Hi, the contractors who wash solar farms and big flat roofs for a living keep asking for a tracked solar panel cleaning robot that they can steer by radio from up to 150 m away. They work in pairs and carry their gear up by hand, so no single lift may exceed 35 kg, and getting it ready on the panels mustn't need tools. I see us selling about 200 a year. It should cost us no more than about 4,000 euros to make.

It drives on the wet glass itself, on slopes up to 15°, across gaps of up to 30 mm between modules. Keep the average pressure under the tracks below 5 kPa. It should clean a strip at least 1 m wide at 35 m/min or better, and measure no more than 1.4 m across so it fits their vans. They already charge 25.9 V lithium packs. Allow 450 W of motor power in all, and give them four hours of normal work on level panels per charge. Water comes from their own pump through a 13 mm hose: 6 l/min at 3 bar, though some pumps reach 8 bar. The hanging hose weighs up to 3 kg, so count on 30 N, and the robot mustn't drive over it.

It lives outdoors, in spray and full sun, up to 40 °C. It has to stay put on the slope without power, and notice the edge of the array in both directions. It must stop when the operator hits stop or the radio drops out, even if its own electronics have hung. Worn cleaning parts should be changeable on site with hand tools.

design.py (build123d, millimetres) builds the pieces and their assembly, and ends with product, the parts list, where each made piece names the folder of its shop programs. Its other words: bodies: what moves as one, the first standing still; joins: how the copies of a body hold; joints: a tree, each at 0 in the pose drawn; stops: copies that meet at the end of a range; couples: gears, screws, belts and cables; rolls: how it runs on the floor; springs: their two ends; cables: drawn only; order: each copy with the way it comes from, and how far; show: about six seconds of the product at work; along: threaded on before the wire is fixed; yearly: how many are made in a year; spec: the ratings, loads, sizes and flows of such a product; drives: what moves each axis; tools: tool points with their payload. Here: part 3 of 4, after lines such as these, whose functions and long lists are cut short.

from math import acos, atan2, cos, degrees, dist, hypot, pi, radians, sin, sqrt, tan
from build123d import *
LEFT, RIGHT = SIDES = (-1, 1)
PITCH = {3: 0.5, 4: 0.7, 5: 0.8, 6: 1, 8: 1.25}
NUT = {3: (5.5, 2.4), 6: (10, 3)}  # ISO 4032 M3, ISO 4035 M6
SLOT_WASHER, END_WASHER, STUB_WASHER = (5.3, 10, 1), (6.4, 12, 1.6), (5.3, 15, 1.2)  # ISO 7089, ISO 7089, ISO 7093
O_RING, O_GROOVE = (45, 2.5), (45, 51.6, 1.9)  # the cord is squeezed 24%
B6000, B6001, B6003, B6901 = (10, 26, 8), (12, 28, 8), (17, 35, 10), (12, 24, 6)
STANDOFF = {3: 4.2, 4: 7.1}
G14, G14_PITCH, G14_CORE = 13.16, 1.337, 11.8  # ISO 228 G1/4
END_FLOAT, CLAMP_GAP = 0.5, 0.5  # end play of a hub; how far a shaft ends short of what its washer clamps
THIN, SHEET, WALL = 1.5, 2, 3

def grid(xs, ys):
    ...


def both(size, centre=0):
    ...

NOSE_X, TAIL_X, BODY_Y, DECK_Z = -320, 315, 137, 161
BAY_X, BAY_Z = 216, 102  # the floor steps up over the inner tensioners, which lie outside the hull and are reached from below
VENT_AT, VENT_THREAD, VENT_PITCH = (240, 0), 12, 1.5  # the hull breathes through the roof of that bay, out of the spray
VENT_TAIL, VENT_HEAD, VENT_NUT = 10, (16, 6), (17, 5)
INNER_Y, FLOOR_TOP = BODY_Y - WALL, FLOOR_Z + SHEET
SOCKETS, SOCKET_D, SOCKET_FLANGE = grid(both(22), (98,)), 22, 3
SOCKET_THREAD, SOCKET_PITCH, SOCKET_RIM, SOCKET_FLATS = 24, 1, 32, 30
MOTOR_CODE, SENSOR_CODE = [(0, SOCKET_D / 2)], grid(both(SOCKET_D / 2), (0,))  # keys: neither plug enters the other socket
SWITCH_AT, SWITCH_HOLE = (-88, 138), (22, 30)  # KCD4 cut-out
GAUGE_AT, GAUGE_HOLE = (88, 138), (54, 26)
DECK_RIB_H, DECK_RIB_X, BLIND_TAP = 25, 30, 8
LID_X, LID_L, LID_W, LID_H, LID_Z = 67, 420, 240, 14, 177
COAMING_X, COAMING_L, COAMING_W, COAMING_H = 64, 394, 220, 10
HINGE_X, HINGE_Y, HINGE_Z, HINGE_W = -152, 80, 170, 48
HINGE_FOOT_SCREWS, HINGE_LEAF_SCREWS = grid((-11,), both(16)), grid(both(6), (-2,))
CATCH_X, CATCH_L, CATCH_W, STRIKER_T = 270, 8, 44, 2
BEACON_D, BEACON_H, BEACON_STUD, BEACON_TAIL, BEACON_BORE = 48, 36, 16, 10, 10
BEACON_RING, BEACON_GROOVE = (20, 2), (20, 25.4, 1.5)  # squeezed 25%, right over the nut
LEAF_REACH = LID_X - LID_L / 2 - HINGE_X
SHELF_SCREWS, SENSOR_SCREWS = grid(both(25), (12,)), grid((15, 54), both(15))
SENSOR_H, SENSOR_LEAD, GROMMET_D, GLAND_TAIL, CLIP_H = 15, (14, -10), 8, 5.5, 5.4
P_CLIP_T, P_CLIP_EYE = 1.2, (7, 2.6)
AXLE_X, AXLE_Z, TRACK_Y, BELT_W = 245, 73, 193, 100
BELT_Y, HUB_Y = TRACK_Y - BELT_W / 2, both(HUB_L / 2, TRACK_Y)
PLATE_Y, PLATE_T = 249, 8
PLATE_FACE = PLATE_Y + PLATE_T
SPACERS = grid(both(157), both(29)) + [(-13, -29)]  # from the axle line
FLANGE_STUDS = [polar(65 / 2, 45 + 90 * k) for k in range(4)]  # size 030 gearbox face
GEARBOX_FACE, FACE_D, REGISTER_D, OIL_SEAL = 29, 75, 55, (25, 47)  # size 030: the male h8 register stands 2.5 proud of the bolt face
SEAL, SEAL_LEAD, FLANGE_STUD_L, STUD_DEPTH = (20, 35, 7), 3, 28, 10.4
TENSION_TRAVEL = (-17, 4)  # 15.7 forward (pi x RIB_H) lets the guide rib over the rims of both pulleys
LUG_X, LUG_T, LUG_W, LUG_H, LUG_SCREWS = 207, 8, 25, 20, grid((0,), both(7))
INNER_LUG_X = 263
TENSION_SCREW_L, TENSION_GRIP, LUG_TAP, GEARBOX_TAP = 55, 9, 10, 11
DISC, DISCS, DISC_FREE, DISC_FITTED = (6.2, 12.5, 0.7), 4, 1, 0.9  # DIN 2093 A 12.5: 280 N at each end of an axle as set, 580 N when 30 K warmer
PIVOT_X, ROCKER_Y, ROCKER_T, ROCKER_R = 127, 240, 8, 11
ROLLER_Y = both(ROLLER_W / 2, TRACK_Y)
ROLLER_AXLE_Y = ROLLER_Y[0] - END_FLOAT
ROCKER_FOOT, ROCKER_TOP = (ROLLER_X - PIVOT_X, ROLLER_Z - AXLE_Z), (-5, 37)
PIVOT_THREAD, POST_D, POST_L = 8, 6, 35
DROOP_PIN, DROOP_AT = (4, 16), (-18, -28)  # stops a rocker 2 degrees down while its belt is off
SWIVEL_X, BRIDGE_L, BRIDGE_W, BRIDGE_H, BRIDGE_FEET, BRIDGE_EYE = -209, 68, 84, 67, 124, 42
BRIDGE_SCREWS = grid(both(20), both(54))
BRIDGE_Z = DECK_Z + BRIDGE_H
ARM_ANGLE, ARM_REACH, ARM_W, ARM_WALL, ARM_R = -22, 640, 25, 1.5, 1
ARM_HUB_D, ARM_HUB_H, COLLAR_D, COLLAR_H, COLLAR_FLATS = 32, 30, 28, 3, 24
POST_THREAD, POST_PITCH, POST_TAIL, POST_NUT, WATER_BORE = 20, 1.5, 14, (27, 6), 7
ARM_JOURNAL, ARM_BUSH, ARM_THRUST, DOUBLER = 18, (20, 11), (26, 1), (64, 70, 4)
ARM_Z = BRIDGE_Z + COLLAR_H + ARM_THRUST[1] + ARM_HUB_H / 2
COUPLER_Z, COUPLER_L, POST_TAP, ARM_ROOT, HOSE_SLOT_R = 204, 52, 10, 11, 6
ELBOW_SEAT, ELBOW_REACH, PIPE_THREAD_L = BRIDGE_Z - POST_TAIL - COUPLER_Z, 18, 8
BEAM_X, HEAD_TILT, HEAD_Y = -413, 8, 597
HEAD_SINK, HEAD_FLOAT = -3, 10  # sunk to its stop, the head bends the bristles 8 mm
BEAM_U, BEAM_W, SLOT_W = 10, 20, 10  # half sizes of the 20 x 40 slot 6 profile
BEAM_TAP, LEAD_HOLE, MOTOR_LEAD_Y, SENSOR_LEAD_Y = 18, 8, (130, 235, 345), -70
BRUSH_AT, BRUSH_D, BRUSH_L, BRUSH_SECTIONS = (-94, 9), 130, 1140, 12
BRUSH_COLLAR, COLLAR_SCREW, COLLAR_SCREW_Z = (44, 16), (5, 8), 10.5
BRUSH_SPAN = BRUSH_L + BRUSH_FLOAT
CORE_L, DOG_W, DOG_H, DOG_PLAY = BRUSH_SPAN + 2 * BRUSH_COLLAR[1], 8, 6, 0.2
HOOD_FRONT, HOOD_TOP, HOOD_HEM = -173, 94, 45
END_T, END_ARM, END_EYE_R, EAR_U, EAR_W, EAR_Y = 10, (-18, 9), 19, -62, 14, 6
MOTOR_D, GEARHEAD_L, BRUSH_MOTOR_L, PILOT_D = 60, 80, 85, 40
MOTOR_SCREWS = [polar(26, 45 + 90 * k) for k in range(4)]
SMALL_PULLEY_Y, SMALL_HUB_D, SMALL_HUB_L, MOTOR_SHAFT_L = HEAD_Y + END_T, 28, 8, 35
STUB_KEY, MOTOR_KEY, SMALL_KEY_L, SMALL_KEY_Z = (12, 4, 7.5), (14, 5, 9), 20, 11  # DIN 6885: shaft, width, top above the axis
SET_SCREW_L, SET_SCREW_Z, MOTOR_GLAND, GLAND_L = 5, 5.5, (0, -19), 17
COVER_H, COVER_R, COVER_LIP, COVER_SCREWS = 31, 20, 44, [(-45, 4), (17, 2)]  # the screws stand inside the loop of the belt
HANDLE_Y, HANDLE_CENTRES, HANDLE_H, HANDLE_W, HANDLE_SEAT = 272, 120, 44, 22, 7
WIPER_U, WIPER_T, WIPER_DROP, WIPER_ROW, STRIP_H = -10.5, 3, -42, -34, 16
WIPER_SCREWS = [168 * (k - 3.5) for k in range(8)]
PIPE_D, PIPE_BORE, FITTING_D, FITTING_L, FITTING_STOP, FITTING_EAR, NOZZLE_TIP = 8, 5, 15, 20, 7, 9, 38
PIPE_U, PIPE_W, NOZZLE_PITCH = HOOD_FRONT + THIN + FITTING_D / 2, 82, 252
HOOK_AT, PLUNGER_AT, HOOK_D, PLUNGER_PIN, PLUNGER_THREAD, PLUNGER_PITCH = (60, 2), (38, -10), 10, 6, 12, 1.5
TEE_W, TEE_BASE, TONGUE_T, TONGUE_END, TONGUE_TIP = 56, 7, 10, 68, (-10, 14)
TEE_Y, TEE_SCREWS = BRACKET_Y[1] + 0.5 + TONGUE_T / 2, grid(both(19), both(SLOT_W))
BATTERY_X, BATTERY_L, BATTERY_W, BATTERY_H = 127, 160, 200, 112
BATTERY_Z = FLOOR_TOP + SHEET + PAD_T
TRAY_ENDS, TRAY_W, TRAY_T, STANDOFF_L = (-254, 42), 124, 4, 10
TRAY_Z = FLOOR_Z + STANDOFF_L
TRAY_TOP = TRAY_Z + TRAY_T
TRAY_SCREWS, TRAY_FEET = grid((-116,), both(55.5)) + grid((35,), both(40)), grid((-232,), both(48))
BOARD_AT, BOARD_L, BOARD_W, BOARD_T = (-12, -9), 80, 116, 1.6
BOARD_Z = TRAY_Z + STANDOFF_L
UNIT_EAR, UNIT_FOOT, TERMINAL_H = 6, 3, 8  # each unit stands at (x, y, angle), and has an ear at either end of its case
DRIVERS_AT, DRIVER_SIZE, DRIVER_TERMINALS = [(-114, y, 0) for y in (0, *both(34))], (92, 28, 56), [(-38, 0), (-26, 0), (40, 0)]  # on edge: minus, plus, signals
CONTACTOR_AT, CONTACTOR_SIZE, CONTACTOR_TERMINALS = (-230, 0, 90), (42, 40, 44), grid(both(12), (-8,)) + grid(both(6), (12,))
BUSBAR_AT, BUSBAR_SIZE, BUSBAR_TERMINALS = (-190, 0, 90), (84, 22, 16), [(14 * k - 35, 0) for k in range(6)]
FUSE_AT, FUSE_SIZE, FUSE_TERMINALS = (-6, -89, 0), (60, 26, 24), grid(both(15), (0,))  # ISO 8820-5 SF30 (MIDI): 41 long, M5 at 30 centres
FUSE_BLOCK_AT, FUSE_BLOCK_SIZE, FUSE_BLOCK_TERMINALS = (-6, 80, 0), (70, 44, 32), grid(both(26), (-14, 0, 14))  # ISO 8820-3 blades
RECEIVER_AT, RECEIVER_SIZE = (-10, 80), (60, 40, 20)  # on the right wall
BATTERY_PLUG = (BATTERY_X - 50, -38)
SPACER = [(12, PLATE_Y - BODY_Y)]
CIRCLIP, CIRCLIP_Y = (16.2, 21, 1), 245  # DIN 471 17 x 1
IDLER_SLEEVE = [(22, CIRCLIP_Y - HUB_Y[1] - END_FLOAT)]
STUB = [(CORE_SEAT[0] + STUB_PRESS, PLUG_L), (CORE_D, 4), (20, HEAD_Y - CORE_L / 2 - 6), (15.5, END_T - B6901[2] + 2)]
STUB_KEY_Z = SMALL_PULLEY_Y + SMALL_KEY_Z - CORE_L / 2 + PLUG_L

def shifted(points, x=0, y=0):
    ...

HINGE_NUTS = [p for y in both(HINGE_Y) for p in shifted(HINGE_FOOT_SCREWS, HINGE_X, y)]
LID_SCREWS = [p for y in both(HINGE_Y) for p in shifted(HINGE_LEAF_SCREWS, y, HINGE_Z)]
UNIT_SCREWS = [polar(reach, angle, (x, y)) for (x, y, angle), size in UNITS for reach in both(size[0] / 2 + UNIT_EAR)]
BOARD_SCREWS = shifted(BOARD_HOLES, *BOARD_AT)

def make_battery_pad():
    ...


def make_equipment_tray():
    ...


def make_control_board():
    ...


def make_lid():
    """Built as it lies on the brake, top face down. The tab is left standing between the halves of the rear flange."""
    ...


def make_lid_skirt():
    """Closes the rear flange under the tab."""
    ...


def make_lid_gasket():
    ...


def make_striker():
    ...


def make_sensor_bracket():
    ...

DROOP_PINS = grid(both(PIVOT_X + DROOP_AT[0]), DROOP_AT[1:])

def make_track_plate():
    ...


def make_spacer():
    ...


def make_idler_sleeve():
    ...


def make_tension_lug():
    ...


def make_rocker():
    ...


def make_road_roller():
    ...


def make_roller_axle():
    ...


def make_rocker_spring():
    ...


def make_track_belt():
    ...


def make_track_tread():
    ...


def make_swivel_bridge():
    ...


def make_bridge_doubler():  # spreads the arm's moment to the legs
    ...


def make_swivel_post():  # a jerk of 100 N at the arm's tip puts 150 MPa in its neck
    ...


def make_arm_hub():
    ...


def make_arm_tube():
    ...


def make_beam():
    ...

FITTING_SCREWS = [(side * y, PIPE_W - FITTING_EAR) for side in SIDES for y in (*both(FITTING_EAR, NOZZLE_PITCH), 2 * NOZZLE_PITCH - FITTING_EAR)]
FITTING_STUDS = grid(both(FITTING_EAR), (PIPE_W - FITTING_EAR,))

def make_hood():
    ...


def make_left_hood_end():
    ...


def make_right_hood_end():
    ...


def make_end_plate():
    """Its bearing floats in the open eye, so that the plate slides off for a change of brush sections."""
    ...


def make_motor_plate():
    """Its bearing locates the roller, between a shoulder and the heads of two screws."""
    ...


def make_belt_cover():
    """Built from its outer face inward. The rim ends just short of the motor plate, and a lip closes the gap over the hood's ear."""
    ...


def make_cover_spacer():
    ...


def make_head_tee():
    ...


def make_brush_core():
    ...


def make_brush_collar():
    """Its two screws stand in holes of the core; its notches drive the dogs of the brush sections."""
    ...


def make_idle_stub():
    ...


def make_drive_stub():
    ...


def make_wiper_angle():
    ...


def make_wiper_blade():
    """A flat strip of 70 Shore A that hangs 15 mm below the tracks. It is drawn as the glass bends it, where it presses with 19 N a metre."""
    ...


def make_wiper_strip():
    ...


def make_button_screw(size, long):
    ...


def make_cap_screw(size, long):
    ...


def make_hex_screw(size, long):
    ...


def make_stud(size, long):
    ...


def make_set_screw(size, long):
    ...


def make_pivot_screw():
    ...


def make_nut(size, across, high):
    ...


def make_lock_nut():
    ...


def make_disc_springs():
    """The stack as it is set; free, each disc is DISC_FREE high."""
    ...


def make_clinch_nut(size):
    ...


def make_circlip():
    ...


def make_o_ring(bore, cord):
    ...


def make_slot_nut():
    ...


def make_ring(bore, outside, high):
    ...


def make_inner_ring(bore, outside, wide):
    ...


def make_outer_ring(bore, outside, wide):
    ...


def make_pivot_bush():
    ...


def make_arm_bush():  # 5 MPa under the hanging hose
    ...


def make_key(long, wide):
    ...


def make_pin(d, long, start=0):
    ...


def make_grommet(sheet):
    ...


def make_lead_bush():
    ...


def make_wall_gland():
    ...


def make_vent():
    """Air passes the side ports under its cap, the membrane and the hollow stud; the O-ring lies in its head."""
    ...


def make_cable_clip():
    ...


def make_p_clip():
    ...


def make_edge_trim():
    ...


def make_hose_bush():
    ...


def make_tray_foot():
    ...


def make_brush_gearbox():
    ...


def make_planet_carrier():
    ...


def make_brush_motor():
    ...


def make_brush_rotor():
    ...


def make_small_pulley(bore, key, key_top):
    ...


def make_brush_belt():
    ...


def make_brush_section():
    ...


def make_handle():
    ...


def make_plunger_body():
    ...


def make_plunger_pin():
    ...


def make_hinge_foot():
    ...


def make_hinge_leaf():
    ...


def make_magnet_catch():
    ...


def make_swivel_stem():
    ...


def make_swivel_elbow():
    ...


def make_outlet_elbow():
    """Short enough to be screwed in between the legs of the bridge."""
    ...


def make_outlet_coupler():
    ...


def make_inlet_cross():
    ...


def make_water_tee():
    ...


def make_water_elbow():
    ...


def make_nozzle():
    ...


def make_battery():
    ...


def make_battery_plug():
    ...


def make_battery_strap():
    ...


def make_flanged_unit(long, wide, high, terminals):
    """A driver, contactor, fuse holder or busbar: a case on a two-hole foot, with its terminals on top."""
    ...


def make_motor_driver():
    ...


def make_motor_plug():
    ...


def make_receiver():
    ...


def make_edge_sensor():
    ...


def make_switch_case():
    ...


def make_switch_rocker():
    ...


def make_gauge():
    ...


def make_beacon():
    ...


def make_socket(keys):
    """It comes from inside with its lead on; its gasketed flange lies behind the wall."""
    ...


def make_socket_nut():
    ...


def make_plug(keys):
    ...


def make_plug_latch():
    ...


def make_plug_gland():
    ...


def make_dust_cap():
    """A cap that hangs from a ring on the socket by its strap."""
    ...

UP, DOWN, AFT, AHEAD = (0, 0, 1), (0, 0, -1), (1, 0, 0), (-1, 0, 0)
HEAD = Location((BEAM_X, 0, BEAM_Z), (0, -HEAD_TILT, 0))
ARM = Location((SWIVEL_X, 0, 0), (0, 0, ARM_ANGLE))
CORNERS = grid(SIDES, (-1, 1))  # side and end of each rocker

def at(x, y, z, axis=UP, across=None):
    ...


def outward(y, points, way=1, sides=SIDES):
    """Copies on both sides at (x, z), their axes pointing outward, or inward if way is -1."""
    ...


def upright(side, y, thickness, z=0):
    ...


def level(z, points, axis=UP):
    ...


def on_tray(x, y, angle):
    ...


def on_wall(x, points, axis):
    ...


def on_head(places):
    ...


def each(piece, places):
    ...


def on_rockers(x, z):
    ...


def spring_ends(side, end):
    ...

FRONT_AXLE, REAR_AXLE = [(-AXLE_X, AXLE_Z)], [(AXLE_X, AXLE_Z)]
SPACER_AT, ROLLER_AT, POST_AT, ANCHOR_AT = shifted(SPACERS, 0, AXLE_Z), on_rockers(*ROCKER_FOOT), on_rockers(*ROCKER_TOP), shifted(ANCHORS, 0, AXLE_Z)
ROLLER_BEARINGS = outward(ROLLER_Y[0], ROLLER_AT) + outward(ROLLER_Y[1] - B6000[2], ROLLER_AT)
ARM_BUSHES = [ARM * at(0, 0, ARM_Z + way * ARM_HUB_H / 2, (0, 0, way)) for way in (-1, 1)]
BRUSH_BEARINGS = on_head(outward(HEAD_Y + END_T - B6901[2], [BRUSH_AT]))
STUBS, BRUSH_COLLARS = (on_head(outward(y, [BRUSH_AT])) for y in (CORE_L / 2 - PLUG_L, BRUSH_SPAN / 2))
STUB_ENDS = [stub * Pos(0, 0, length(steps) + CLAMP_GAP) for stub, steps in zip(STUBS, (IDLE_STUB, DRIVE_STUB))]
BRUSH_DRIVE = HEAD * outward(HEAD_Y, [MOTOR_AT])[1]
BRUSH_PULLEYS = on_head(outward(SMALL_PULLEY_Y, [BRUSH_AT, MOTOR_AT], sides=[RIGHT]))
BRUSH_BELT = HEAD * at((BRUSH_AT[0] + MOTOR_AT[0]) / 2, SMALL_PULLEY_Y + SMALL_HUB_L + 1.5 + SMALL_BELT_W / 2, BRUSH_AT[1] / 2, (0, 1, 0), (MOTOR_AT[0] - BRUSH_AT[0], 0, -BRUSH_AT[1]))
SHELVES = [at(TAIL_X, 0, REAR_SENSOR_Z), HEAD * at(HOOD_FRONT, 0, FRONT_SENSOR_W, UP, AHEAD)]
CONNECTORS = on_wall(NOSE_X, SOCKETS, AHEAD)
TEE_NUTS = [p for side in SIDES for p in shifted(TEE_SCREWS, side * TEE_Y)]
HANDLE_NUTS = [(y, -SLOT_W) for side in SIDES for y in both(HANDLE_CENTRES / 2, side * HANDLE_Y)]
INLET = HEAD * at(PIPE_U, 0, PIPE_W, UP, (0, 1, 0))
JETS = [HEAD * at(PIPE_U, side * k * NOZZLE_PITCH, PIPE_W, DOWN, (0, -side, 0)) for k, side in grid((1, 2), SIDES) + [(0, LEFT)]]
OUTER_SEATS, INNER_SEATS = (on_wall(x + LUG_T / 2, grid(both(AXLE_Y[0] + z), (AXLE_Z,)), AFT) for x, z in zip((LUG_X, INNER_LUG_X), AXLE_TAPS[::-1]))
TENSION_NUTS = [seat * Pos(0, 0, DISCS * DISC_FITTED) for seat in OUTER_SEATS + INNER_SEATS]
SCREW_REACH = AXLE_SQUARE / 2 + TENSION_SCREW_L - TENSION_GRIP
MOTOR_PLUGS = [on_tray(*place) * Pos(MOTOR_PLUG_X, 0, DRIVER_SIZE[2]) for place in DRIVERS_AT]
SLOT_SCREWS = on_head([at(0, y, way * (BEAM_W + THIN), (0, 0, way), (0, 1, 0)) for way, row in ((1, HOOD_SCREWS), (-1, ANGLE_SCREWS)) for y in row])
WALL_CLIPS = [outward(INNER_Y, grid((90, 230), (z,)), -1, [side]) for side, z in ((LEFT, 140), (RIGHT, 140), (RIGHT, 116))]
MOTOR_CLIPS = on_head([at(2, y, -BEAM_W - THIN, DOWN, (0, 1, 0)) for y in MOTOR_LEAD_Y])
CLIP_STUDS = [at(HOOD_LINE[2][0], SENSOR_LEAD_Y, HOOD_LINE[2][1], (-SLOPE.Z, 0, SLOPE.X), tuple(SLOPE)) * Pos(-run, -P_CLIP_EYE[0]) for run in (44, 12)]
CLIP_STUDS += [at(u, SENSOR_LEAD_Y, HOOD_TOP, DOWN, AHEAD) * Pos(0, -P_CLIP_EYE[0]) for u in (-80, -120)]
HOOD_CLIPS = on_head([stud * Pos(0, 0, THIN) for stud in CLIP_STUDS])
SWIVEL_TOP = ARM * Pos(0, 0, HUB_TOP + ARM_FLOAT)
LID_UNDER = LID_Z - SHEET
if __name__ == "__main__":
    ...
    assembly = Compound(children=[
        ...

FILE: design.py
        *each(make_idler_sleeve(), outward(HUB_Y[1], REAR_AXLE)),  # Idler sleeve
        *each(make_ring(B6003[0] + 0.3, IDLER_SLEEVE[0][0], END_FLOAT), outward(CIRCLIP_Y, REAR_AXLE, -1)),  # Wave washer
        *each(make_circlip(), outward(CIRCLIP_Y, REAR_AXLE)),  # Circlip
        *each(make_track_belt(), outward(TRACK_Y, [(0, AXLE_Z)])),  # Track belt
        *each(make_track_tread(), outward(TRACK_Y, [(0, AXLE_Z)])),  # Track tread
        *each(make_spacer(), outward(BODY_Y, SPACER_AT)),  # Spacer
        *each(make_track_plate(), [upright(side, PLATE_Y, PLATE_T, AXLE_Z) for side in SIDES]),  # Track plate
        *each(make_button_screw(6, 20), outward(PLATE_FACE, SPACER_AT)),  # Plate screw
        *each(make_tension_lug(), outward(PLATE_FACE, [(LUG_X, AXLE_Z)]) + outward(INNER_Y, [(INNER_LUG_X, AXLE_Z)], -1)),  # Tension lug

        *each(make_button_screw(4, 16), outward(PLATE_Y, shifted(LUG_SCREWS, LUG_X, AXLE_Z), -1)),  # Lug screw
        *each(make_button_screw(4, 10), outward(BODY_Y, shifted(LUG_SCREWS, INNER_LUG_X, AXLE_Z))),  # Inner lug screw
        *each(make_cap_screw(6, TENSION_SCREW_L), [at(AXLE_X - SCREW_REACH, seat.position.Y, AXLE_Z, AHEAD) for seat in OUTER_SEATS]),  # Tension screw
        *each(make_hex_screw(6, TENSION_SCREW_L), [at(AXLE_X + SCREW_REACH, seat.position.Y, AXLE_Z, AFT) for seat in INNER_SEATS]),  # Inner tension screw
        *each(make_disc_springs(), OUTER_SEATS + INNER_SEATS),  # Disc spring stack
        *each(make_lock_nut(), TENSION_NUTS),  # Tension nut

        *each(make_rocker(), [at(end * PIVOT_X, side * (ROCKER_Y + ROCKER_T / 2) + end * ROCKER_T / 2, AXLE_Z, (0, -end, 0), (end, 0, 0)) for side, end in CORNERS]),  # Rocker
        *each(make_pivot_bush(), outward(ROCKER_Y, on_rockers(0, 0))),  # Pivot bush
        *each(make_pivot_screw(), outward(PLATE_Y, on_rockers(0, 0), -1)),  # Pivot screw
        *each(make_roller_axle(), outward(ROLLER_AXLE_Y, ROLLER_AT)),  # Roller axle
        *each(make_road_roller(), outward(ROLLER_Y[0], ROLLER_AT)),  # Road roller
        *each(make_outer_ring(*B6000), ROLLER_BEARINGS),  # Roller bearing outer
        *each(make_inner_ring(*B6000), ROLLER_BEARINGS),  # Roller bearing inner
        *each(make_ring(*END_WASHER), outward(ROLLER_AXLE_Y, ROLLER_AT, -1)),  # End washer
        *each(make_button_screw(6, 12), outward(ROLLER_AXLE_Y - END_WASHER[2], ROLLER_AT, -1)),  # End screw
        *each(make_cap_screw(POST_D, POST_L), outward(PLATE_FACE - POST_L, ANCHOR_AT, -1)),  # Anchor screw
        *each(make_nut(POST_D, *NUT[POST_D]), outward(PLATE_Y, ANCHOR_AT, -1)),  # Anchor nut
        *each(make_cap_screw(POST_D, 25), outward(PLATE_FACE - POST_L, POST_AT, -1)),  # Rocker screw
        *each(make_nut(POST_D, *NUT[POST_D]), outward(ROCKER_Y, POST_AT, -1)),  # Rocker nut
        *each(make_pin(*DROOP_PIN), outward(PLATE_FACE, shifted(DROOP_PINS, 0, AXLE_Z), -1)),  # Droop pin
        *each(make_rocker_spring(), [Location(Plane(a, z_dir=b - a)) for a, b in (spring_ends(*corner) for corner in CORNERS)]),  # Rocker spring

        *each(make_battery_pad(), level(FLOOR_TOP + SHEET, grid((BATTERY_X,), both(55)))),  # Battery pad
        at(BATTERY_X, 0, BATTERY_Z) * make_battery(),  # Battery-1
        at(*BATTERY_PLUG, BATTERY_Z + BATTERY_H) * make_battery_plug(),  # Battery plug-1
        at(BATTERY_X, 0, BATTERY_Z) * make_battery_strap(),  # Battery strap-1
        at(0, 0, TRAY_Z) * make_equipment_tray(),  # Equipment tray-1
        *each(make_tray_foot(), level(TRAY_Z, TRAY_FEET)),  # Tray foot
        *each(make_button_screw(4, 10), level(TRAY_TOP, TRAY_SCREWS)),  # Tray screw
        *each(make_motor_driver(), [on_tray(*place) for place in DRIVERS_AT]),  # Motor driver
        *each(make_motor_plug(), MOTOR_PLUGS),  # Motor plug
        on_tray(*CONTACTOR_AT) * make_flanged_unit(*CONTACTOR_SIZE, CONTACTOR_TERMINALS),  # Contactor-1
        on_tray(*FUSE_AT) * make_flanged_unit(*FUSE_SIZE, FUSE_TERMINALS),  # Fuse holder-1
        on_tray(*BUSBAR_AT) * make_flanged_unit(*BUSBAR_SIZE, BUSBAR_TERMINALS),  # Terminal block-1
        on_tray(*FUSE_BLOCK_AT) * make_flanged_unit(*FUSE_BLOCK_SIZE, FUSE_BLOCK_TERMINALS),  # Fuse block-1
        *each(make_button_screw(4, 8), level(TRAY_TOP + UNIT_FOOT, UNIT_SCREWS)),  # Unit screw
        outward(INNER_Y, [RECEIVER_AT], -1)[1] * make_receiver(),  # Receiver-1
        *each(make_ring(3, STANDOFF[3], STANDOFF_L), level(TRAY_Z, BOARD_SCREWS)),  # Board standoff
        at(*BOARD_AT, BOARD_Z) * make_control_board(),  # Control board-1
        *each(make_button_screw(3, 8), level(BOARD_Z + BOARD_T, BOARD_SCREWS)),  # Board screw
        at(TAIL_X, *SWITCH_AT, AFT) * make_switch_case(),  # Main switch-1
        at(TAIL_X, *SWITCH_AT, AFT) * make_switch_rocker(),  # Switch rocker-1
        at(TAIL_X, *GAUGE_AT, AFT) * make_gauge(),  # Charge gauge-1
        *each(make_sensor_bracket(), SHELVES),  # Sensor bracket
        *each(make_button_screw(4, 6), [shelf * p for shelf in SHELVES for p in on_wall(SHEET, SHELF_SCREWS, AFT)]),  # Shelf screw
        *each(make_edge_sensor(), SHELVES),  # Edge sensor
        *each(make_button_screw(3, 8), [shelf * p for shelf in SHELVES for p in level(SHEET, SENSOR_SCREWS)]),  # Sensor screw
        SHELVES[0] * at(-SHEET, *SENSOR_LEAD, AHEAD) * make_wall_gland(),  # Wall gland-1
        SHELVES[0] * at(0, *SENSOR_LEAD, AFT) * make_nut(GROMMET_D, 11, 3),  # Gland nut-1
        at(*VENT_AT, BAY_Z, DOWN) * make_vent(),  # Vent-1
        at(*VENT_AT, BAY_Z + SHEET) * make_nut(VENT_THREAD, *VENT_NUT),  # Vent nut-1
        *each(make_cable_clip(), sum(WALL_CLIPS, []) + MOTOR_CLIPS),  # Cable clip
        *each(make_stud(3, 6), on_head(CLIP_STUDS)),  # Clip stud
        *each(make_p_clip(), HOOD_CLIPS),  # Hood clip
        *each(make_nut(3, *NUT[3]), [clip * Pos(0, 0, P_CLIP_T) for clip in HOOD_CLIPS]),  # Clip nut
        SHELVES[1] * at(0, *SENSOR_LEAD, AFT) * make_grommet(THIN),  # Hood grommet-1
        CONNECTORS[1] * make_socket(MOTOR_CODE),  # Socket-1
        CONNECTORS[0] * make_socket(SENSOR_CODE),  # Sensor socket-1
        *each(make_socket_nut(), CONNECTORS),  # Socket nut
        *each(make_dust_cap(), CONNECTORS),  # Dust cap
        CONNECTORS[1] * make_plug(MOTOR_CODE),  # Plug-1
        CONNECTORS[1] * make_plug_latch(),  # Plug button-1
        CONNECTORS[1] * make_plug_gland(),  # Plug gland-1
        CONNECTORS[0] * make_plug(SENSOR_CODE),  # Sensor plug-1
        CONNECTORS[0] * make_plug_latch(),  # Sensor plug button-1
        CONNECTORS[0] * make_plug_gland(),  # Sensor plug gland-1

        at(LID_X, 0, LID_Z, DOWN) * make_lid(),  # Lid-1
        at(LID_X + LID_L / 2, 0, LID_UNDER - (LID_H - SHEET) / 2, AHEAD) * make_lid_skirt(),  # Lid skirt-1
        at(COAMING_X, 0, LID_UNDER, DOWN) * make_lid_gasket(),  # Lid gasket-1
        at(CATCH_X, 0, LID_UNDER, DOWN) * make_striker(),  # Striker-1
        at(CATCH_X, 0, DECK_Z) * make_magnet_catch(),  # Magnet catch-1
        at(LID_X, 0, LID_Z) * make_beacon(),  # Beacon-1
        at(LID_X, 0, LID_Z + BEACON_GROOVE[2] / 2) * make_o_ring(*BEACON_RING),  # Beacon seal-1
        at(LID_X, 0, LID_UNDER, DOWN) * make_nut(BEACON_STUD, 22, 5),  # Beacon nut-1
        *each(make_hinge_foot(), level(HINGE_Z, grid((HINGE_X,), both(HINGE_Y)))),  # Hinge foot
        *each(make_hinge_leaf(), level(HINGE_Z, grid((HINGE_X,), both(HINGE_Y)))),  # Hinge leaf
        *each(make_button_screw(4, 8), level(DECK_Z + 3, HINGE_NUTS)),  # Hinge screw
        *each(make_button_screw(3, 6), on_wall(LID_X - LID_L / 2 + SHEET, LID_SCREWS, AFT)),  # Lid screw

        at(SWIVEL_X, 0, DECK_Z) * make_swivel_bridge(),  # Swivel bridge-1
        *each(make_button_screw(5, 10), level(DECK_Z + WALL, shifted(BRIDGE_SCREWS, SWIVEL_X))),  # Bridge screw
        at(SWIVEL_X, 0, BRIDGE_Z - POST_TAIL) * make_swivel_post(),  # Swivel post-1
        at(SWIVEL_X, 0, BRIDGE_Z - WALL, DOWN) * make_bridge_doubler(),  # Bridge doubler-1
        at(SWIVEL_X, 0, BRIDGE_Z - WALL - DOUBLER[2], DOWN) * make_nut(POST_THREAD, *POST_NUT),  # Post nut-1
        at(SWIVEL_X, 0, COUPLER_Z) * make_outlet_elbow(),  # Outlet elbow-1
        at(SWIVEL_X, 0, COUPLER_Z) * make_outlet_coupler(),  # Outlet coupler-1
        *each(make_arm_bush(), ARM_BUSHES),  # Arm bush
        ARM * Pos(0, 0, ARM_Z - ARM_HUB_H / 2) * make_arm_hub(),  # Arm hub-1
        ARM * Pos(0, 0, ARM_Z) * make_arm_tube(),  # Arm tube-1
        ARM * Pos(0, 0, ARM_Z) * make_edge_trim(),  # Edge trim-1
        ARM * at(ARM_REACH, 0, ARM_Z, AFT) * make_hose_bush(),  # Hose bush-1
        SWIVEL_TOP * make_swivel_stem(),  # Swivel stem-1
        SWIVEL_TOP * make_swivel_elbow(),  # Swivel elbow-1

        HEAD * at(0, 0, 0, (0, -1, 0)) * make_beam(),  # Beam-1
        *each(make_slot_nut(), on_head(on_wall(BEAM_U, TEE_NUTS + HANDLE_NUTS, AFT)) + [p * Pos(0, 0, -THIN) for p in SLOT_SCREWS]),  # Slot nut
        *each(make_ring(*SLOT_WASHER), SLOT_SCREWS),  # Slot washer
        *each(make_button_screw(5, 8), [p * Pos(0, 0, SLOT_WASHER[2]) for p in SLOT_SCREWS]),  # Slot screw
        *each(make_lead_bush(), on_head([at(BEAM_U, SENSOR_LEAD_Y, 0, AFT), at(-BEAM_U, SENSOR_LEAD_Y, 0, AHEAD)])),  # Lead bush
        *each(make_head_tee(), on_head(level(0, grid((0,), both(TEE_Y))))),  # Head tee
        *each(make_button_screw(5, 12), on_head(on_wall(BEAM_U + TEE_BASE, TEE_NUTS, AFT))),  # Tee screw
        *each(make_plunger_body(), on_head(outward(TEE_Y + TONGUE_T / 2, [PLUNGER_AT]))),  # Plunger body
        *each(make_plunger_pin(), on_head(outward(TEE_Y + TONGUE_T / 2, [PLUNGER_AT]))),  # Plunger pin
        *each(make_handle(), on_head(on_wall(BEAM_U, grid(both(HANDLE_Y), (-SLOT_W,)), AFT))),  # Handle
        *each(make_cap_screw(5, 12), on_head(on_wall(BEAM_U + HANDLE_SEAT, HANDLE_NUTS, AFT))),  # Handle screw
        HEAD * upright(LEFT, HEAD_Y, END_T) * make_end_plate(),  # End plate-1
        HEAD * upright(RIGHT, HEAD_Y, END_T) * make_motor_plate(),  # Motor plate-1
        *each(make_cap_screw(5, 25), on_head(outward(HEAD_Y + END_T, grid((0,), both(SLOT_W))))),  # Beam screw
        HEAD * at(BRUSH_AT[0], -CORE_L / 2, BRUSH_AT[1], (0, 1, 0)) * make_brush_core(),  # Brush core-1
        STUBS[0] * make_idle_stub(),  # Idle stub-1
        STUBS[1] * make_drive_stub(),  # Drive stub-1
        *each(make_brush_section(), [HEAD * at(BRUSH_AT[0], BRUSH_SPAN * (k / BRUSH_SECTIONS - 0.5), BRUSH_AT[1], (0, 1, 0)) for k in range(BRUSH_SECTIONS)]),  # Brush section
        *each(make_brush_collar(), BRUSH_COLLARS),  # Brush collar
        *each(make_set_screw(*COLLAR_SCREW), [collar * p for collar in BRUSH_COLLARS for p in outward(STUB[0][0] / 2 + COLLAR_SCREW[1], [(0, COLLAR_SCREW_Z)])]),  # Collar screw
        *each(make_ring(*STUB_WASHER), STUB_ENDS),  # Stub washer
        *each(make_button_screw(5, 12), [end * Pos(0, 0, STUB_WASHER[2]) for end in STUB_ENDS]),  # Stub screw
        *each(make_outer_ring(*B6901), BRUSH_BEARINGS),  # Brush bearing outer
        *each(make_inner_ring(*B6901), BRUSH_BEARINGS),  # Brush bearing inner
        BRUSH_DRIVE * make_brush_gearbox(),  # Brush gearbox-1
        BRUSH_DRIVE * make_planet_carrier(),  # Planet carrier-1
        BRUSH_DRIVE * make_brush_motor(),  # Brush motor-1
        BRUSH_DRIVE * make_brush_rotor(),  # Brush rotor-1
        *each(make_button_screw(5, 20), [BRUSH_DRIVE * p for p in level(END_T, MOTOR_SCREWS)]),  # Gearbox screw
        STUBS[1] * Pos(STUB_KEY[2] - STUB_KEY[1], 0, STUB_KEY_Z) * make_key(SMALL_KEY_L, STUB_KEY[1]),  # Stub key-1
        BRUSH_PULLEYS[0] * make_small_pulley(*STUB_KEY),  # Brush pulley-1
        BRUSH_PULLEYS[1] * make_small_pulley(*MOTOR_KEY),  # Motor pulley-1
        *each(make_set_screw(4, SET_SCREW_L), [p * at(key[2] + SET_SCREW_L, 0, SET_SCREW_Z, AFT) for p, key in zip(BRUSH_PULLEYS, (STUB_KEY, MOTOR_KEY))]),  # Set screw
        BRUSH_BELT * make_brush_belt(),  # Brush belt-1
        HEAD * upright(RIGHT, HEAD_Y + END_T, COVER_H) * make_belt_cover(),  # Belt cover-1
        *each(make_cover_spacer(), on_head(outward(HEAD_Y + END_T, COVER_SCREWS, sides=[RIGHT]))),  # Cover spacer
        *each(make_button_screw(5, 40), on_head(outward(HEAD_Y + END_T + COVER_H, COVER_SCREWS, sides=[RIGHT]))),  # Cover screw
        HEAD * make_wiper_angle(),  # Wiper angle-1
        *each(make_clinch_nut(4), on_head(on_wall(WIPER_U - THIN, grid(WIPER_SCREWS, (WIPER_ROW,)), AHEAD))),  # Wiper nut
        HEAD * make_wiper_blade(),  # Wiper blade-1
        HEAD * at(WIPER_U + WIPER_T, 0, WIPER_ROW, AFT) * make_wiper_strip(),  # Wiper strip-1
        *each(make_button_screw(4, 10), on_head(on_wall(WIPER_U + WIPER_T + SHEET, grid(WIPER_SCREWS, (WIPER_ROW,)), AFT))),  # Wiper screw
        HEAD * make_hood(),  # Hood-1
        HEAD * Pos(0, -HEAD_Y, 0) * make_left_hood_end(),  # Left hood end-1
        HEAD * Pos(0, HEAD_Y, 0) * make_right_hood_end(),  # Right hood end-1
        *each(make_button_screw(4, 10), on_head(level(END_ARM[1] + THIN, grid((EAR_U,), both(HEAD_Y + EAR_Y))))),  # Ear screw
        JETS[4] * make_inlet_cross(),  # Inlet cross-1
        INLET * Pos(0, 0, FITTING_L) * make_ring(PIPE_D, FITTING_D + 1, 4),  # Inlet collar-1
        *each(make_water_tee(), JETS[:2]),  # Water tee
        *each(make_water_elbow(), JETS[2:4]),  # Water elbow
        *each(make_nozzle(), JETS),  # Nozzle
        *each(make_ring(PIPE_BORE, PIPE_D, NOZZLE_PITCH - 2 * FITTING_STOP), [jet * at(FITTING_STOP, 0, 0, AFT) for jet in JETS[:4]]),  # Spray tube
        *each(make_button_screw(3, 20), on_head(on_wall(HOOD_FRONT, FITTING_SCREWS, AHEAD))),  # Fitting screw
        *each(make_stud(3, 20), on_head(on_wall(HOOD_FRONT, FITTING_STUDS, AFT))),  # Fitting stud
        *each(make_nut(3, *NUT[3]), on_head(on_wall(PIPE_U + FITTING_D / 2, FITTING_SCREWS + FITTING_STUDS, AFT))),  # Fitting nut
    ])


# ---------------------------------------------------------------- the product

def n(piece, *numbers):
    return [f"{piece}-{k}" for k in numbers]


def lot(piece, count, group=1):
    """The names of the first, second ... set of so many copies."""
    return n(piece, *range(count * (group - 1) + 1, count * group + 1))


def numbered(k, *pieces):
    return [f"{piece}-{k}" for piece in pieces]


def rings(bearing, k):
    return numbered(k, f"{bearing} bearing outer", f"{bearing} bearing inner")


def spot(place, *point):
    return [round(v, 3) for v in (place * Pos(*point)).position]


def aim(place, way):
    return [round(b - a, 5) for a, b in zip(place.position, (place * Pos(*way)).position)]


def thread(d, pitch, start, end, male=False):
    return {"male": male, "d": d, "pitch": pitch, "from": list(start), "to": list(end)}


def made(material, finish, *names):
    return {name: {"folder": name.lower().replace(" ", "_"), "material": material, "finish": finish} for name in names}


def standard(size, *names):
    return {name: {"bought": size, "finish": "stainless steel", "material": "stainless steel 304"} for name in names}


def bought(name, material, finish, grams, *threads):
    return {"bought": name, "material": material, "finish": finish, "grams": grams, **({"threads": list(threads)} if threads else {})}


def put(copies, way=None, travel=40):
    return {"put": [copies] if isinstance(copies, str) else copies, **({"from": list(way), "travel": travel} if way else {})}


def group(name, steps, way, travel):
    return [{"group": name, "steps": steps}, put("@" + name, way, travel)]


AL_SHEET, AL_BAR, AL_PROFILE, AL_CAST, STAINLESS = "aluminium 5052-H32", "aluminium 6061-T6", "aluminium 6063-T6", "aluminium A380", "stainless steel 304"
YELLOW = "#f7d117 plastic"
TRACK_DRIVE = "worm gearbox size 030, 30:1, with BLDC motor 24 V 150 W 3000 rpm, Hall sensors and spring-applied brake"
BRUSH_GEARMOTOR = "planetary gearbox size 60, 8:1, with BLDC motor 24 V 150 W 3000 rpm, Hall sensors, IP65"
TRACK = "timing belt T10-1400 x 100, polyurethane, with guide rib and 5 mm diamond cover of 45 Shore A rubber, friction 0.6 or more on wet glass"
PLUG, SENSOR_PLUG, SWITCH = "waterproof keyed plug, 9 pins, 15 A", "waterproof plug with two keys, 4 pins, 5 A", "sealed rocker switch KCD4 30 V 16 A"
HINGE, PLUNGER = "friction hinge 48 mm", "ring-pull index plunger M12x1.5, 6 mm pin, with spring and rest position"
SWIVEL, CROSS = "rotary union G1/4, 90 degrees, with seals and hose ferrule", "push-in cross 8 mm with release collar"
PACK = "lithium battery pack 7S 25.9 V 58 Ah with protection board (BMS), thermistor and 50 A socket"

PIECES = {
    **made(AL_SHEET, "white paint", "Floor", "Deck", "Side wall", "Deck rib", "Coaming", "Battery tray", "Lid", "Lid skirt"),  # against the sun
    **made(AL_SHEET, "black paint", "Hood", "Left hood end", "Right hood end", "Wiper angle", "Wiper strip"),
    **made("structural steel S355", "black paint", "Sensor bracket", "Swivel bridge", "Bridge doubler"),
    **made(AL_SHEET, "aluminium", "Left head bracket", "Right head bracket", "Equipment tray", "Belt cover"),
    **made(AL_BAR, "aluminium", "Track plate", "Spacer", "Axle flange", "Drive hub", "Idler hub", "Drive sleeve", "Idler sleeve", "Tension lug", "Rocker", "Arm hub", "Arm tube", "Head tee", "End plate", "Motor plate", "Brush core", "Brush collar", "Cover spacer"),
    **made(AL_PROFILE, "aluminium", "Beam"),
    **made("stainless steel 303", "stainless steel", "Drive shaft", "Idler axle", "Roller axle", "Hook stud", "Swivel post", "Idle stub", "Drive stub"),
    **made(STAINLESS, "stainless steel", "Rocker spring"),
    **made("stainless steel 430", "stainless steel", "Striker"),
    **made("acetal (POM)", "white plastic", "Drive pulley", "Idler pulley", "Road roller"),
    **made("foam", "black rubber", "Lid gasket", "Battery pad"),  # closed-cell EPDM, ASTM D1056 2A0: squeezed a third (14 kPa), the gasket lifts the catch with 43 N at most
    **made("silicone", "#dfe6ea plastic", "Wiper blade"),
    **made("FR4", "green plastic", "Control board"),
    **standard("ISO7380 M3x6", "Lid screw"),
    **standard("ISO7380 M3x8", "Board screw", "Sensor screw"),
    **standard("ISO7380 M3x20", "Fitting screw"),
    **standard("ISO7380 M4x6", "Shelf screw"),
    **standard("ISO7380 M4x8", "Unit screw", "Hinge screw"),
    **standard("ISO7380 M4x10", "Tray screw", "Wiper screw", "Ear screw", "Inner lug screw"),
    **standard("ISO7380 M4x16", "Lug screw"),
    **standard("ISO7380 M5x8", "Slot screw"),
    **standard("ISO7380 M5x10", "Bridge screw"),
    **standard("ISO7380 M5x12", "Tee screw", "Stub screw"),
    **standard("ISO7380 M5x16", "Hub screw"),
    **standard("ISO7380 M5x20", "Gearbox screw"),
    **standard("ISO7380 M5x40", "Cover screw"),
    **standard("ISO7380 M6x12", "Bracket screw", "End screw"),
    **standard("ISO7380 M6x16", "Stud screw"),
    **standard("ISO7380 M6x20", "Plate screw"),
    **standard(f"ROD M6x{FLANGE_STUD_L}", "Flange stud"),
    **standard("DIN1587 M6", "Flange nut"),
    **standard("ISO4762 M5x12", "Handle screw"),
    **standard("ISO4762 M5x25", "Beam screw"),
    **standard("ISO4762 M6x25", "Rocker screw"),
    **standard(f"ISO4762 M6x{POST_L}", "Anchor screw"),
    **standard(f"ISO4017 M6x{TENSION_SCREW_L}", "Inner tension screw"),
    **standard("ISO4026 M{}x{}".format(*COLLAR_SCREW), "Collar screw"),
    **standard(f"ISO4026 M4x{SET_SCREW_L}", "Set screw"),
    **standard("ISO4032 M3", "Fitting nut", "Clip nut"),
    **standard("ISO4035 M6", "Anchor nut", "Rocker nut"),
    **standard("ISO7040 M6", "Tension nut"),
    **standard("ISO7089 M5", "Slot washer"),
    **standard("ISO7089 M6", "End washer"),
    **standard("ISO2338 {}x{}".format(*DROOP_PIN), "Droop pin"),
    **standard("CLINCH M4", "Hinge nut", "Shelf nut", "Wiper nut"),
    **standard("CLINCH M5", "Bridge nut"),
    **standard("CLINCH M6", "Wall nut"),
    **standard(f"STANDOFF M3x{STANDOFF_L}", "Board standoff"),
    **standard("STUD M3x20", "Fitting stud"),
    **standard("STUD M3x6", "Clip stud"),
    **standard("STUD M6x16", "Wall stud"),
    **standard("BEARING 6000", "Roller bearing outer", "Roller bearing inner"),  # all bearings are stainless, with two rubber seals
    **standard("BEARING 6001", "Plate bearing outer", "Plate bearing inner"),
    **standard("BEARING 6003", "Idler bearing outer", "Idler bearing inner"),  # C3 play, for their tight seats
    **standard("BEARING 6901", "Brush bearing outer", "Brush bearing inner"),
    "Tray foot": {"bought": f"FOOT 16x{TRAY_Z - FLOOR_TOP}"},
    "Wall seal": {"bought": "ORING {}x{}".format(*O_RING), "material": "rubber EPDM"},
    "Beacon seal": {"bought": "ORING {}x{}".format(*BEACON_RING), "material": "silicone"},
    "Sealing washer": bought("bonded sealing washer M6, 6.7 x 11 x 1, with EPDM lip", STAINLESS, "stainless steel", 0.4),
    "Tension screw": bought(f"socket cap screw M6x{TENSION_SCREW_L}, fully threaded to the head", STAINLESS, "stainless steel", 13, thread(6, PITCH[6], (0, 0, 0), (0, 0, -TENSION_SCREW_L), True)),
    "Disc spring stack": bought(f"four disc springs DIN 2093 A 12.5 in series, {DISCS * DISC_FREE} mm free", "stainless spring steel 301", "stainless steel", 2),
    "Stub washer": bought("large washer ISO 7093 M5", STAINLESS, "stainless steel", 1.5),
    "Wave washer": bought("wave washer 17 x 22", STAINLESS, "stainless steel", 0.4),  # drawn flat at its fitted height
    "Circlip": bought("circlip DIN 471 17x1", "stainless spring steel 301", "stainless steel", 0.8),
    "Blind nut": bought("closed-end self-clinching nut M6", STAINLESS, "stainless steel", 4, thread(6, 1, (0, 0, -0.9), (0, 0, BLIND_TAP))),
    "Tray standoff": bought("closed-end self-clinching standoff M4x10", STAINLESS, "stainless steel", 2.5, thread(4, 0.7, (0, 0, STANDOFF_L), (0, 0, STANDOFF_L - BLIND_TAP))),
    "Keeper screw": bought("flanged button screw ISO 7380-2 M4x8", STAINLESS, "stainless steel", 1.5, thread(4, 0.7, (0, 0, 0), (0, 0, -PLATE_T), True)),
    "Pivot screw": bought("shoulder screw ISO 7379 10x10 M8, thread shortened to 8", STAINLESS, "stainless steel", 19, thread(PIVOT_THREAD, PITCH[PIVOT_THREAD], (0, 0, 0), (0, 0, -PLATE_T), True)),
    "Pivot bush": bought("flanged plain bush 10x12x9.5, bronze with PTFE lining", "phosphor bronze", "bronze", 4),
    "Arm bush": bought("flanged plain bush 18x20x12, bronze with PTFE lining", "phosphor bronze", "bronze", 8),
    "Slot nut": bought("T-slot nut M5, slot 6", STAINLESS, "stainless steel", 2.5, thread(5, 0.8, (0, 0, -0.4), (0, 0, -5.1))),
    "Shaft key": bought("parallel key DIN 6885 A 5x5x40", STAINLESS, "stainless steel", 8),
    "Stub key": bought("parallel key DIN 6885 A 4x4x20", STAINLESS, "stainless steel", 2.5),
    "Shaft seal": bought("radial shaft seal 20x35x7 with stainless garter", "rubber NBR", "black rubber", 6),

    "Track gearbox": bought(TRACK_DRIVE, AL_CAST, "aluminium", 800, *[thread(6, 1, (x, side * GEARBOX_FACE, z), (x, side * (GEARBOX_FACE - GEARBOX_TAP), z)) for side in SIDES for x, z in FLANGE_STUDS]),
    "Worm wheel": bought(TRACK_DRIVE, "phosphor bronze", "bronze", 300),
    "Track motor": bought(TRACK_DRIVE, AL_CAST, "black paint", 700),
    "Track rotor": bought(TRACK_DRIVE, "steel C45", "steel", 350),
    "Track brake": bought(TRACK_DRIVE, "steel C45", "zinc steel", 250),
    "Track belt": bought(TRACK, "TPU", "#ecebe2 plastic", 520),
    "Track tread": bought(TRACK, "rubber NR", "black rubber", 700),
    "Brush gearbox": bought(BRUSH_GEARMOTOR, AL_CAST, "aluminium", 620, *[thread(5, 0.8, (x, y, 0), (x, y, -12)) for x, y in MOTOR_SCREWS]),
    "Planet carrier": bought(BRUSH_GEARMOTOR, "steel C45", "steel", 230),
    "Brush motor": bought(BRUSH_GEARMOTOR, STAINLESS, "stainless steel", 680),
    "Brush rotor": bought(BRUSH_GEARMOTOR, "steel C45", "steel", 270),
    **{name: bought(f"timing pulley HTD 5M, 24 teeth, keyed bore {bore}", AL_BAR, "aluminium", 45, thread(4, 0.7, (SMALL_HUB_D / 2, 0, SET_SCREW_Z), (top + 0.3, 0, SET_SCREW_Z)))
       for name, (bore, _, top) in (("Brush pulley", STUB_KEY), ("Motor pulley", MOTOR_KEY))},
    "Brush belt": bought("timing belt HTD 5M-410 x 12", "rubber CR", "black rubber", 20),
    "Brush section": bought("roller brush section 130 x 28 x 95, glass-filled PP core with interlocking dogs, soft 0.2 mm nylon bristles", "PP-GF30", "#15171c plastic", 120),
    "Handle": bought("bridge handle, 120 mm centres", "PA6-GF30", YELLOW, 55),
    "Plunger body": bought(PLUNGER, STAINLESS, "stainless steel", 28, thread(PLUNGER_THREAD, PLUNGER_PITCH, (0, 0, 0), (0, 0, 0.5 - TONGUE_T), True)),
    "Plunger pin": bought(PLUNGER, STAINLESS, "stainless steel", 13),
    "Hinge foot": bought(HINGE, "zinc", "black paint", 30),
    "Hinge leaf": bought(HINGE, "zinc", "black paint", 20, *[thread(3, 0.5, (LEAF_REACH, y, z), (LEAF_REACH - 6, y, z)) for y, z in HINGE_LEAF_SCREWS]),
    "Magnet catch": bought("cased neodymium block magnet with pole plates, 90 N on a 2 mm striker", STAINLESS, "stainless steel", 30),  # twice the gasket's push; the tab lifts at 50 N
    "Swivel stem": bought(SWIVEL, STAINLESS, "stainless steel", 25, thread(G14, G14_PITCH, (0, 0, 0), (0, 0, 1 - POST_TAP), True)),
    "Swivel elbow": bought(SWIVEL, STAINLESS, "stainless steel", 130),
    "Post nut": bought("lock nut M20x1.5", STAINLESS, "stainless steel", 15, thread(POST_THREAD, POST_PITCH, (0, 0, 0), (0, 0, POST_NUT[1]))),
    "Outlet elbow": bought("street elbow G1/4", "brass CW617N", "brass", 60, thread(G14, G14_PITCH, (0, 0, ELBOW_SEAT), (0, 0, ELBOW_SEAT + PIPE_THREAD_L), True),
                           thread(G14, G14_PITCH, (-ELBOW_REACH, 0, 0), (POST_TAP - ELBOW_REACH, 0, 0))),
    "Outlet coupler": bought("straight coupler G1/4 with union nut for 8 mm tube", STAINLESS, "stainless steel", 75, thread(G14, G14_PITCH, (-ELBOW_REACH, 0, 0), (PIPE_THREAD_L - ELBOW_REACH, 0, 0), True)),
    "Inlet cross": bought(CROSS, "acetal (POM)", "black plastic", 14),
    "Inlet collar": bought(CROSS, "acetal (POM)", "#1560e8 plastic", 1),
    "Water tee": bought("push-in tee 8 mm", "acetal (POM)", "black plastic", 14),
    "Water elbow": bought("push-in elbow 8 mm", "acetal (POM)", "black plastic", 10),
    "Nozzle": bought("flat fan nozzle 130 degrees, 1.2 l/min at 3 bar, 8 mm stem, slit in line with its flats", STAINLESS, "stainless steel", 15),
    "Spray tube": bought("nylon tube 8 x 5", "PA6", "black plastic", 8),
    "Battery": bought(PACK, "ABS", "#2456a8 plastic", 6800),
    "Battery plug": bought("keyed two-pole battery plug 50 A", "PC", "grey plastic", 60),
    "Battery strap": bought("webbing strap 25 mm with cam buckle", "fabric", "black fabric", 45),
    "Motor driver": bought("BLDC motor driver 18-36 V 15 A with Hall inputs, current limit and 8-pole motor socket", AL_CAST, "dark grey paint", 160),
    "Motor plug": bought("coded terminal plug, 8 poles at 5.08 mm, 16 A", "PA6", "green plastic", 14),
    "Contactor": bought("sealed DC contactor 24 V 60 A", "PBT-GF30", "black plastic", 120),
    "Fuse holder": bought("covered MIDI fuse holder, M5 studs at 30 mm, with fuse 32 V 40 A", "PBT-GF30", "red plastic", 50),
    "Terminal block": bought("six-way minus terminal block 60 A", "PBT-GF30", "grey plastic", 70),
    "Fuse block": bought("covered four-way blade fuse block 32 V: three 15 A fuses bridged to one 60 A input, a 3 A fuse on its own input", "PBT-GF30", "black plastic", 100),
    "Receiver": bought("radio receiver 2.4 GHz 5 V with coax aerial and a 30 V 2 A stop relay that drops on stop or loss of signal, self-adhesive", "ABS", "black plastic", 40),
    "Main switch": bought(SWITCH, "PA6", "black plastic", 14),
    "Switch rocker": bought(SWITCH, "PC", "#e8121e plastic", 2),
    "Charge gauge": bought("snap-in LCD charge gauge 8-100 V, IP65 with panel gasket", "ABS", "black plastic", 22),
    "Edge sensor": bought("ultrasonic distance sensor 5 V IP67", "ABS", "black plastic", 40, *[thread(3, 0.5, (x, y, 0), (x, y, -8)) for x, y in SENSOR_SCREWS]),
    "Wall gland": bought("cable gland M8x1.25 for 3 to 5 mm, IP68", STAINLESS, "stainless steel", 6, thread(GROMMET_D, 1.25, (0, 0, 0), (0, 0, -GLAND_TAIL), True)),
    "Gland nut": bought("lock nut M8x1.25", "PA6", "black plastic", 0.3, thread(GROMMET_D, 1.25, (0, 0, 0), (0, 0, 3))),
    "Vent": bought("screw-in membrane vent M12x1.5 with O-ring, IP68, 4 l/min at 70 mbar", "PA6", "black plastic", 2, thread(VENT_THREAD, VENT_PITCH, (0, 0, 0), (0, 0, -VENT_TAIL), True)),
    "Vent nut": bought("lock nut M12x1.5", "PA6", "black plastic", 1, thread(VENT_THREAD, VENT_PITCH, (0, 0, 0), (0, 0, VENT_NUT[1]))),
    "Cable clip": bought("self-adhesive tie mount with cable tie", "PA6", "black plastic", 0.5),
    "Hood clip": bought("P-clip for 4 mm cable, M3", "PA6", "black plastic", 0.3),
    "Edge trim": bought("edge protector for 1.5 mm sheet", "rubber EPDM", "black rubber", 2),
    "Hose bush": bought("ribbed tube-end bush for 25 x 1.5 square tube", "rubber EPDM", "black rubber", 4),
    "Hood grommet": bought("grommet 8 x 1.5", "rubber EPDM", "black rubber", 0.4),
    "Lead bush": bought("push-in cable bush 8 mm", "PA6", "black plastic", 0.2),
    "Beacon": bought("LED dome beacon with buzzer 24 V 1 W, IP65, on a hollow M16 stud, with an O-ring groove in its base", "PC", "#f3efe9 plastic", 35, thread(BEACON_STUD, 1.5, (0, 0, 0), (0, 0, -BEACON_TAIL), True)),
    "Beacon nut": bought("lock nut M16x1.5", "PA6", "black plastic", 2, thread(BEACON_STUD, 1.5, (0, 0, 0), (0, 0, 5))),
    **{name: bought(f"waterproof rear-mounted panel socket with gasket, {kind}", "PBT-GF30", "black plastic", grams, thread(SOCKET_THREAD, SOCKET_PITCH, (0, 0, -SHEET), (0, 0, SOCKET_FLANGE), True))
       for name, kind, grams in (("Socket", "one keyway, 9 pins, 15 A", 20), ("Sensor socket", "two keyways, 4 pins, 5 A", 18))},
    "Socket nut": bought("ring nut M24x1", "zinc", "black paint", 6, thread(SOCKET_THREAD, SOCKET_PITCH, (0, 0, 0), (0, 0, SOCKET_FLANGE))),
    "Dust cap": bought("tethered dust cap", "silicone", YELLOW, 5),
    "Plug": bought(PLUG, "PBT-GF30", YELLOW, 30),
    "Plug button": bought(PLUG, "zinc", "chrome", 2),
    "Plug gland": bought(PLUG, "PA6", "black plastic", 8),
    "Sensor plug": bought(SENSOR_PLUG, "PBT-GF30", YELLOW, 28),
    "Sensor plug button": bought(SENSOR_PLUG, "zinc", "chrome", 2),
    "Sensor plug gland": bought(SENSOR_PLUG, "PA6", "black plastic", 8),
}

# The rocker's upper arm meets the upper spacer
UPPER_SPACER = (SPACERS[3][0] - PIVOT_X, SPACERS[3][1])
arm_r, stop_r, apart = hypot(*ROCKER_TOP), hypot(*UPPER_SPACER), ROCKER_R + SPACER[0][0] / 2
ROCKER_SWING = round(degrees(atan2(*UPPER_SPACER) - atan2(*ROCKER_TOP) - acos((arm_r**2 + stop_r**2 - apart**2) / (2 * arm_r * stop_r))), 1)
# The open lid leans on the swivel bridge
BRIDGE_EDGE = (HINGE_X - SWIVEL_X - BRIDGE_L / 2, BRIDGE_Z - HINGE_Z)
LID_SWING = round(degrees(atan2(*BRIDGE_EDGE) + acos((LID_Z - HINGE_Z) / hypot(*BRIDGE_EDGE))), 1)

ROLLING = [0, -1, 0]  # turning about this drives ahead
HEAD_UP, HEAD_DOWN, HEAD_AFT, HEAD_AHEAD = (aim(HEAD, way) for way in (UP, DOWN, AFT, AHEAD))
TO_LEFT, TO_RIGHT = (0, -1, 0), (0, 1, 0)


def hinge(name, on, point, axis=ROLLING, **more):
    return {"name": name, "type": "hinge", "on": on, "moves": name, "at": list(point), "axis": list(axis), **more}


bodies = {
    "chassis": ["Floor-1"],
    "lid": numbered(1, "Lid", "Lid skirt", "Lid gasket", "Striker", "Beacon", "Beacon seal", "Beacon nut") + lot("Hinge leaf", 2) + lot("Lid screw", 4),
    "hose arm": numbered(1, "Arm hub", "Arm tube", "Edge trim", "Hose bush", "Swivel elbow") + lot("Arm bush", 2),
    "head": numbered(1, "Beam", "End plate", "Motor plate", "Brush gearbox", "Brush motor", "Brush belt", "Wiper angle", "Wiper blade", "Wiper strip", "Hood", "Left hood end", "Right hood end", "Hood grommet", "Inlet cross", "Inlet collar")
    + numbered(2, "Sensor bracket", "Edge sensor") + lot("Shelf nut", 2, 2) + lot("Shelf screw", 2, 2) + lot("Sensor screw", 4, 2) + lot("Cable clip", 3, 3) + lot("Keeper screw", 2, 3)
    + [copy for piece, count in {"Slot nut": 22, "Lead bush": 2, "Head tee": 2, "Tee screw": 8, "Plunger body": 2, "Handle": 2, "Handle screw": 4, "Beam screw": 4, "Brush bearing outer": 2, "Gearbox screw": 4, "Slot screw": 10, "Wiper nut": 8, "Wiper screw": 8,
                                 "Slot washer": 10, "Ear screw": 2, "Water tee": 2, "Water elbow": 2, "Nozzle": 5, "Spray tube": 4, "Fitting screw": 6, "Fitting stud": 2, "Fitting nut": 8,
                                 "Clip stud": 4, "Hood clip": 4, "Clip nut": 4, "Belt cover": 1, "Cover spacer": 2, "Cover screw": 2}.items() for copy in lot(piece, count)],
    "brush": numbered(1, "Brush core", "Idle stub", "Drive stub", "Stub key", "Brush pulley", "Set screw") + lot("Brush section", BRUSH_SECTIONS) + lot("Collar screw", 4)
    + [copy for piece in ("Brush collar", "Brush bearing inner", "Stub washer", "Stub screw") for copy in lot(piece, 2)],
    "brush gear": ["Planet carrier-1", "Motor pulley-1", "Set screw-2"],
    "brush rotor": ["Brush rotor-1"],
}
NUT_TURNS = [-360 * travel / PITCH[6] for travel in TENSION_TRAVEL[::-1]]
joints = [
    hinge("head", "chassis", spot(HEAD, HOOK_AT[0], 0, HOOK_AT[1]), TO_RIGHT, range=[HEAD_SINK, HEAD_FLOAT], holds_by="load"),  # it rides on its bristles
    hinge("brush", "head", spot(HEAD, BRUSH_AT[0], 0, BRUSH_AT[1]), TO_RIGHT),
    hinge("brush gear", "head", spot(BRUSH_DRIVE, 0, 0, 0), TO_RIGHT),
    hinge("brush rotor", "head", spot(BRUSH_DRIVE, 0, 0, -GEARHEAD_L), TO_RIGHT),
    hinge("hose arm", "chassis", (SWIVEL_X, 0, ARM_Z), UP),
    hinge("lid", "chassis", (HINGE_X, 0, HINGE_Z), range=[0, LID_SWING], after={"hose arm": -90 - ARM_ANGLE}),
]
stops = [
    {"joint": "head", "at": HEAD_SINK, "between": ["Plunger pin-1", "Left head bracket-1"]},
    {"joint": "head", "at": HEAD_FLOAT, "between": ["Plunger pin-1", "Left head bracket-1"]},
    {"joint": "lid", "at": 0, "between": ["Striker-1", "Magnet catch-1"]},
    {"joint": "lid", "at": LID_SWING, "between": ["Lid-1", "Swivel bridge-1"]},
]
couples = [
    {"follows": "brush gear", "drive": "brush", "between": ["Motor pulley-1", "Brush pulley-1"], "belt": "Brush belt-1"},
    {"follows": "brush rotor", "drive": "brush gear", "ratio": 8, "between": ["Brush rotor-1", "Planet carrier-1"], "unit": True},
]
# Each motor gives 0.48 N m at 3000 rpm and twice that at its peak; the planetary stage passes 92%, the worm 65%.
drives = [{"joint": "brush", "by": ["Brush motor-1", "Brush rotor-1"], "rated": 3.5, "peak": 7, "speed": 2250}]
springs = []
# Every screw and stud, and every pipe thread, is fitted with locking and sealing compound.
joins = [
    *[[wall, sheet, "weld"] for wall in lot("Side wall", 2) for sheet in ["Floor-1", "Deck-1"] + lot("Deck rib", 2)],  # TIG seams
    *[[piece, "Deck-1", "weld"] for piece in ["Floor-1"] + lot("Coaming", 2) + lot("Deck rib", 2)],
    ["Coaming-1", "Coaming-2", "weld"],  # both upright seams, watertight and dressed flush under the gasket
    ["Battery tray-1", "Floor-1", "weld"], ["Arm tube-1", "Arm hub-1", "weld"], ["Lid skirt-1", "Lid-1", "weld"],
    ["Left hood end-1", "Hood-1", "weld"], ["Right hood end-1", "Hood-1", "weld"],
    *[[spacer, "Belt cover-1", "weld"] for spacer in lot("Cover spacer", 2)],
    # Clinch nuts, studs and standoffs are squeezed in until the sheet flows into their undercuts
    *[[nut, "Deck-1", "press"] for nut in lot("Wall nut", 4) + lot("Blind nut", 4) + lot("Bridge nut", 4) + lot("Hinge nut", 4) + lot("Shelf nut", 2)],
    *[[nut, "Hood-1", "press"] for nut in lot("Shelf nut", 2, 2) + lot("Fitting stud", 2) + lot("Clip stud", 4)],
    *[[stud, f"Side wall-{k}", "press"] for k in (1, 2) for stud in lot("Wall stud", 5, k)],
    *[[nut, "Wiper angle-1", "press"] for nut in lot("Wiper nut", 8)],
    *[[bush, "Beam-1", "press"] for bush in lot("Lead bush", 2)],
    *[[post, "Floor-1", "press"] for post in lot("Tray standoff", 4)],
    *[[post, "Equipment tray-1", "press"] for post in lot("Board standoff", 4)],
    *[[piece, "Equipment tray-1", "glue"] for piece in lot("Tray foot", 2)], ["Receiver-1", "Side wall-2", "glue"],
    *[[pad, "Battery tray-1", "glue"] for pad in lot("Battery pad", 2)],
    ["Lid gasket-1", "Lid-1", "glue"], ["Striker-1", "Lid-1", "glue"], ["Magnet catch-1", "Deck-1", "glue"],  # striker and magnet in epoxy
    *[[clip, sheet, "glue"] for clip, sheet in zip(lot("Cable clip", 9), 2 * ["Side wall-1"] + 4 * ["Side wall-2"] + 3 * ["Wiper angle-1"])],
    ["Edge trim-1", "Arm tube-1", "snap"], ["Hose bush-1", "Arm tube-1", "press"],
    ["Battery plug-1", "Battery-1", "press"],  # held by its sprung contacts and pulled by hand
    *[numbered(k, "Motor plug", "Motor driver") + ["press"] for k in (1, 2, 3)],  # held likewise
    ["Battery strap-1", "Battery-1", "tie"],  # buckled round the pack through the tray's slots
    ["Main switch-1", "Deck-1", "snap"], ["Charge gauge-1", "Deck-1", "snap"], ["Hood grommet-1", "Hood-1", "snap"],
    # Tubes and nozzle stems are gripped by the fittings' collets and sealed by their O-rings
    *[[f"Spray tube-{k}", fitting, "press"] for k, ends in enumerate([("Water tee-1", "Inlet cross-1"), ("Water tee-2", "Inlet cross-1"), ("Water elbow-1", "Water tee-1"), ("Water elbow-2", "Water tee-2")], 1) for fitting in ends],
    *[[nozzle, fitting, "press"] for nozzle, fitting in zip(lot("Nozzle", 5), lot("Water tee", 2) + lot("Water elbow", 2) + ["Inlet cross-1"])],
]
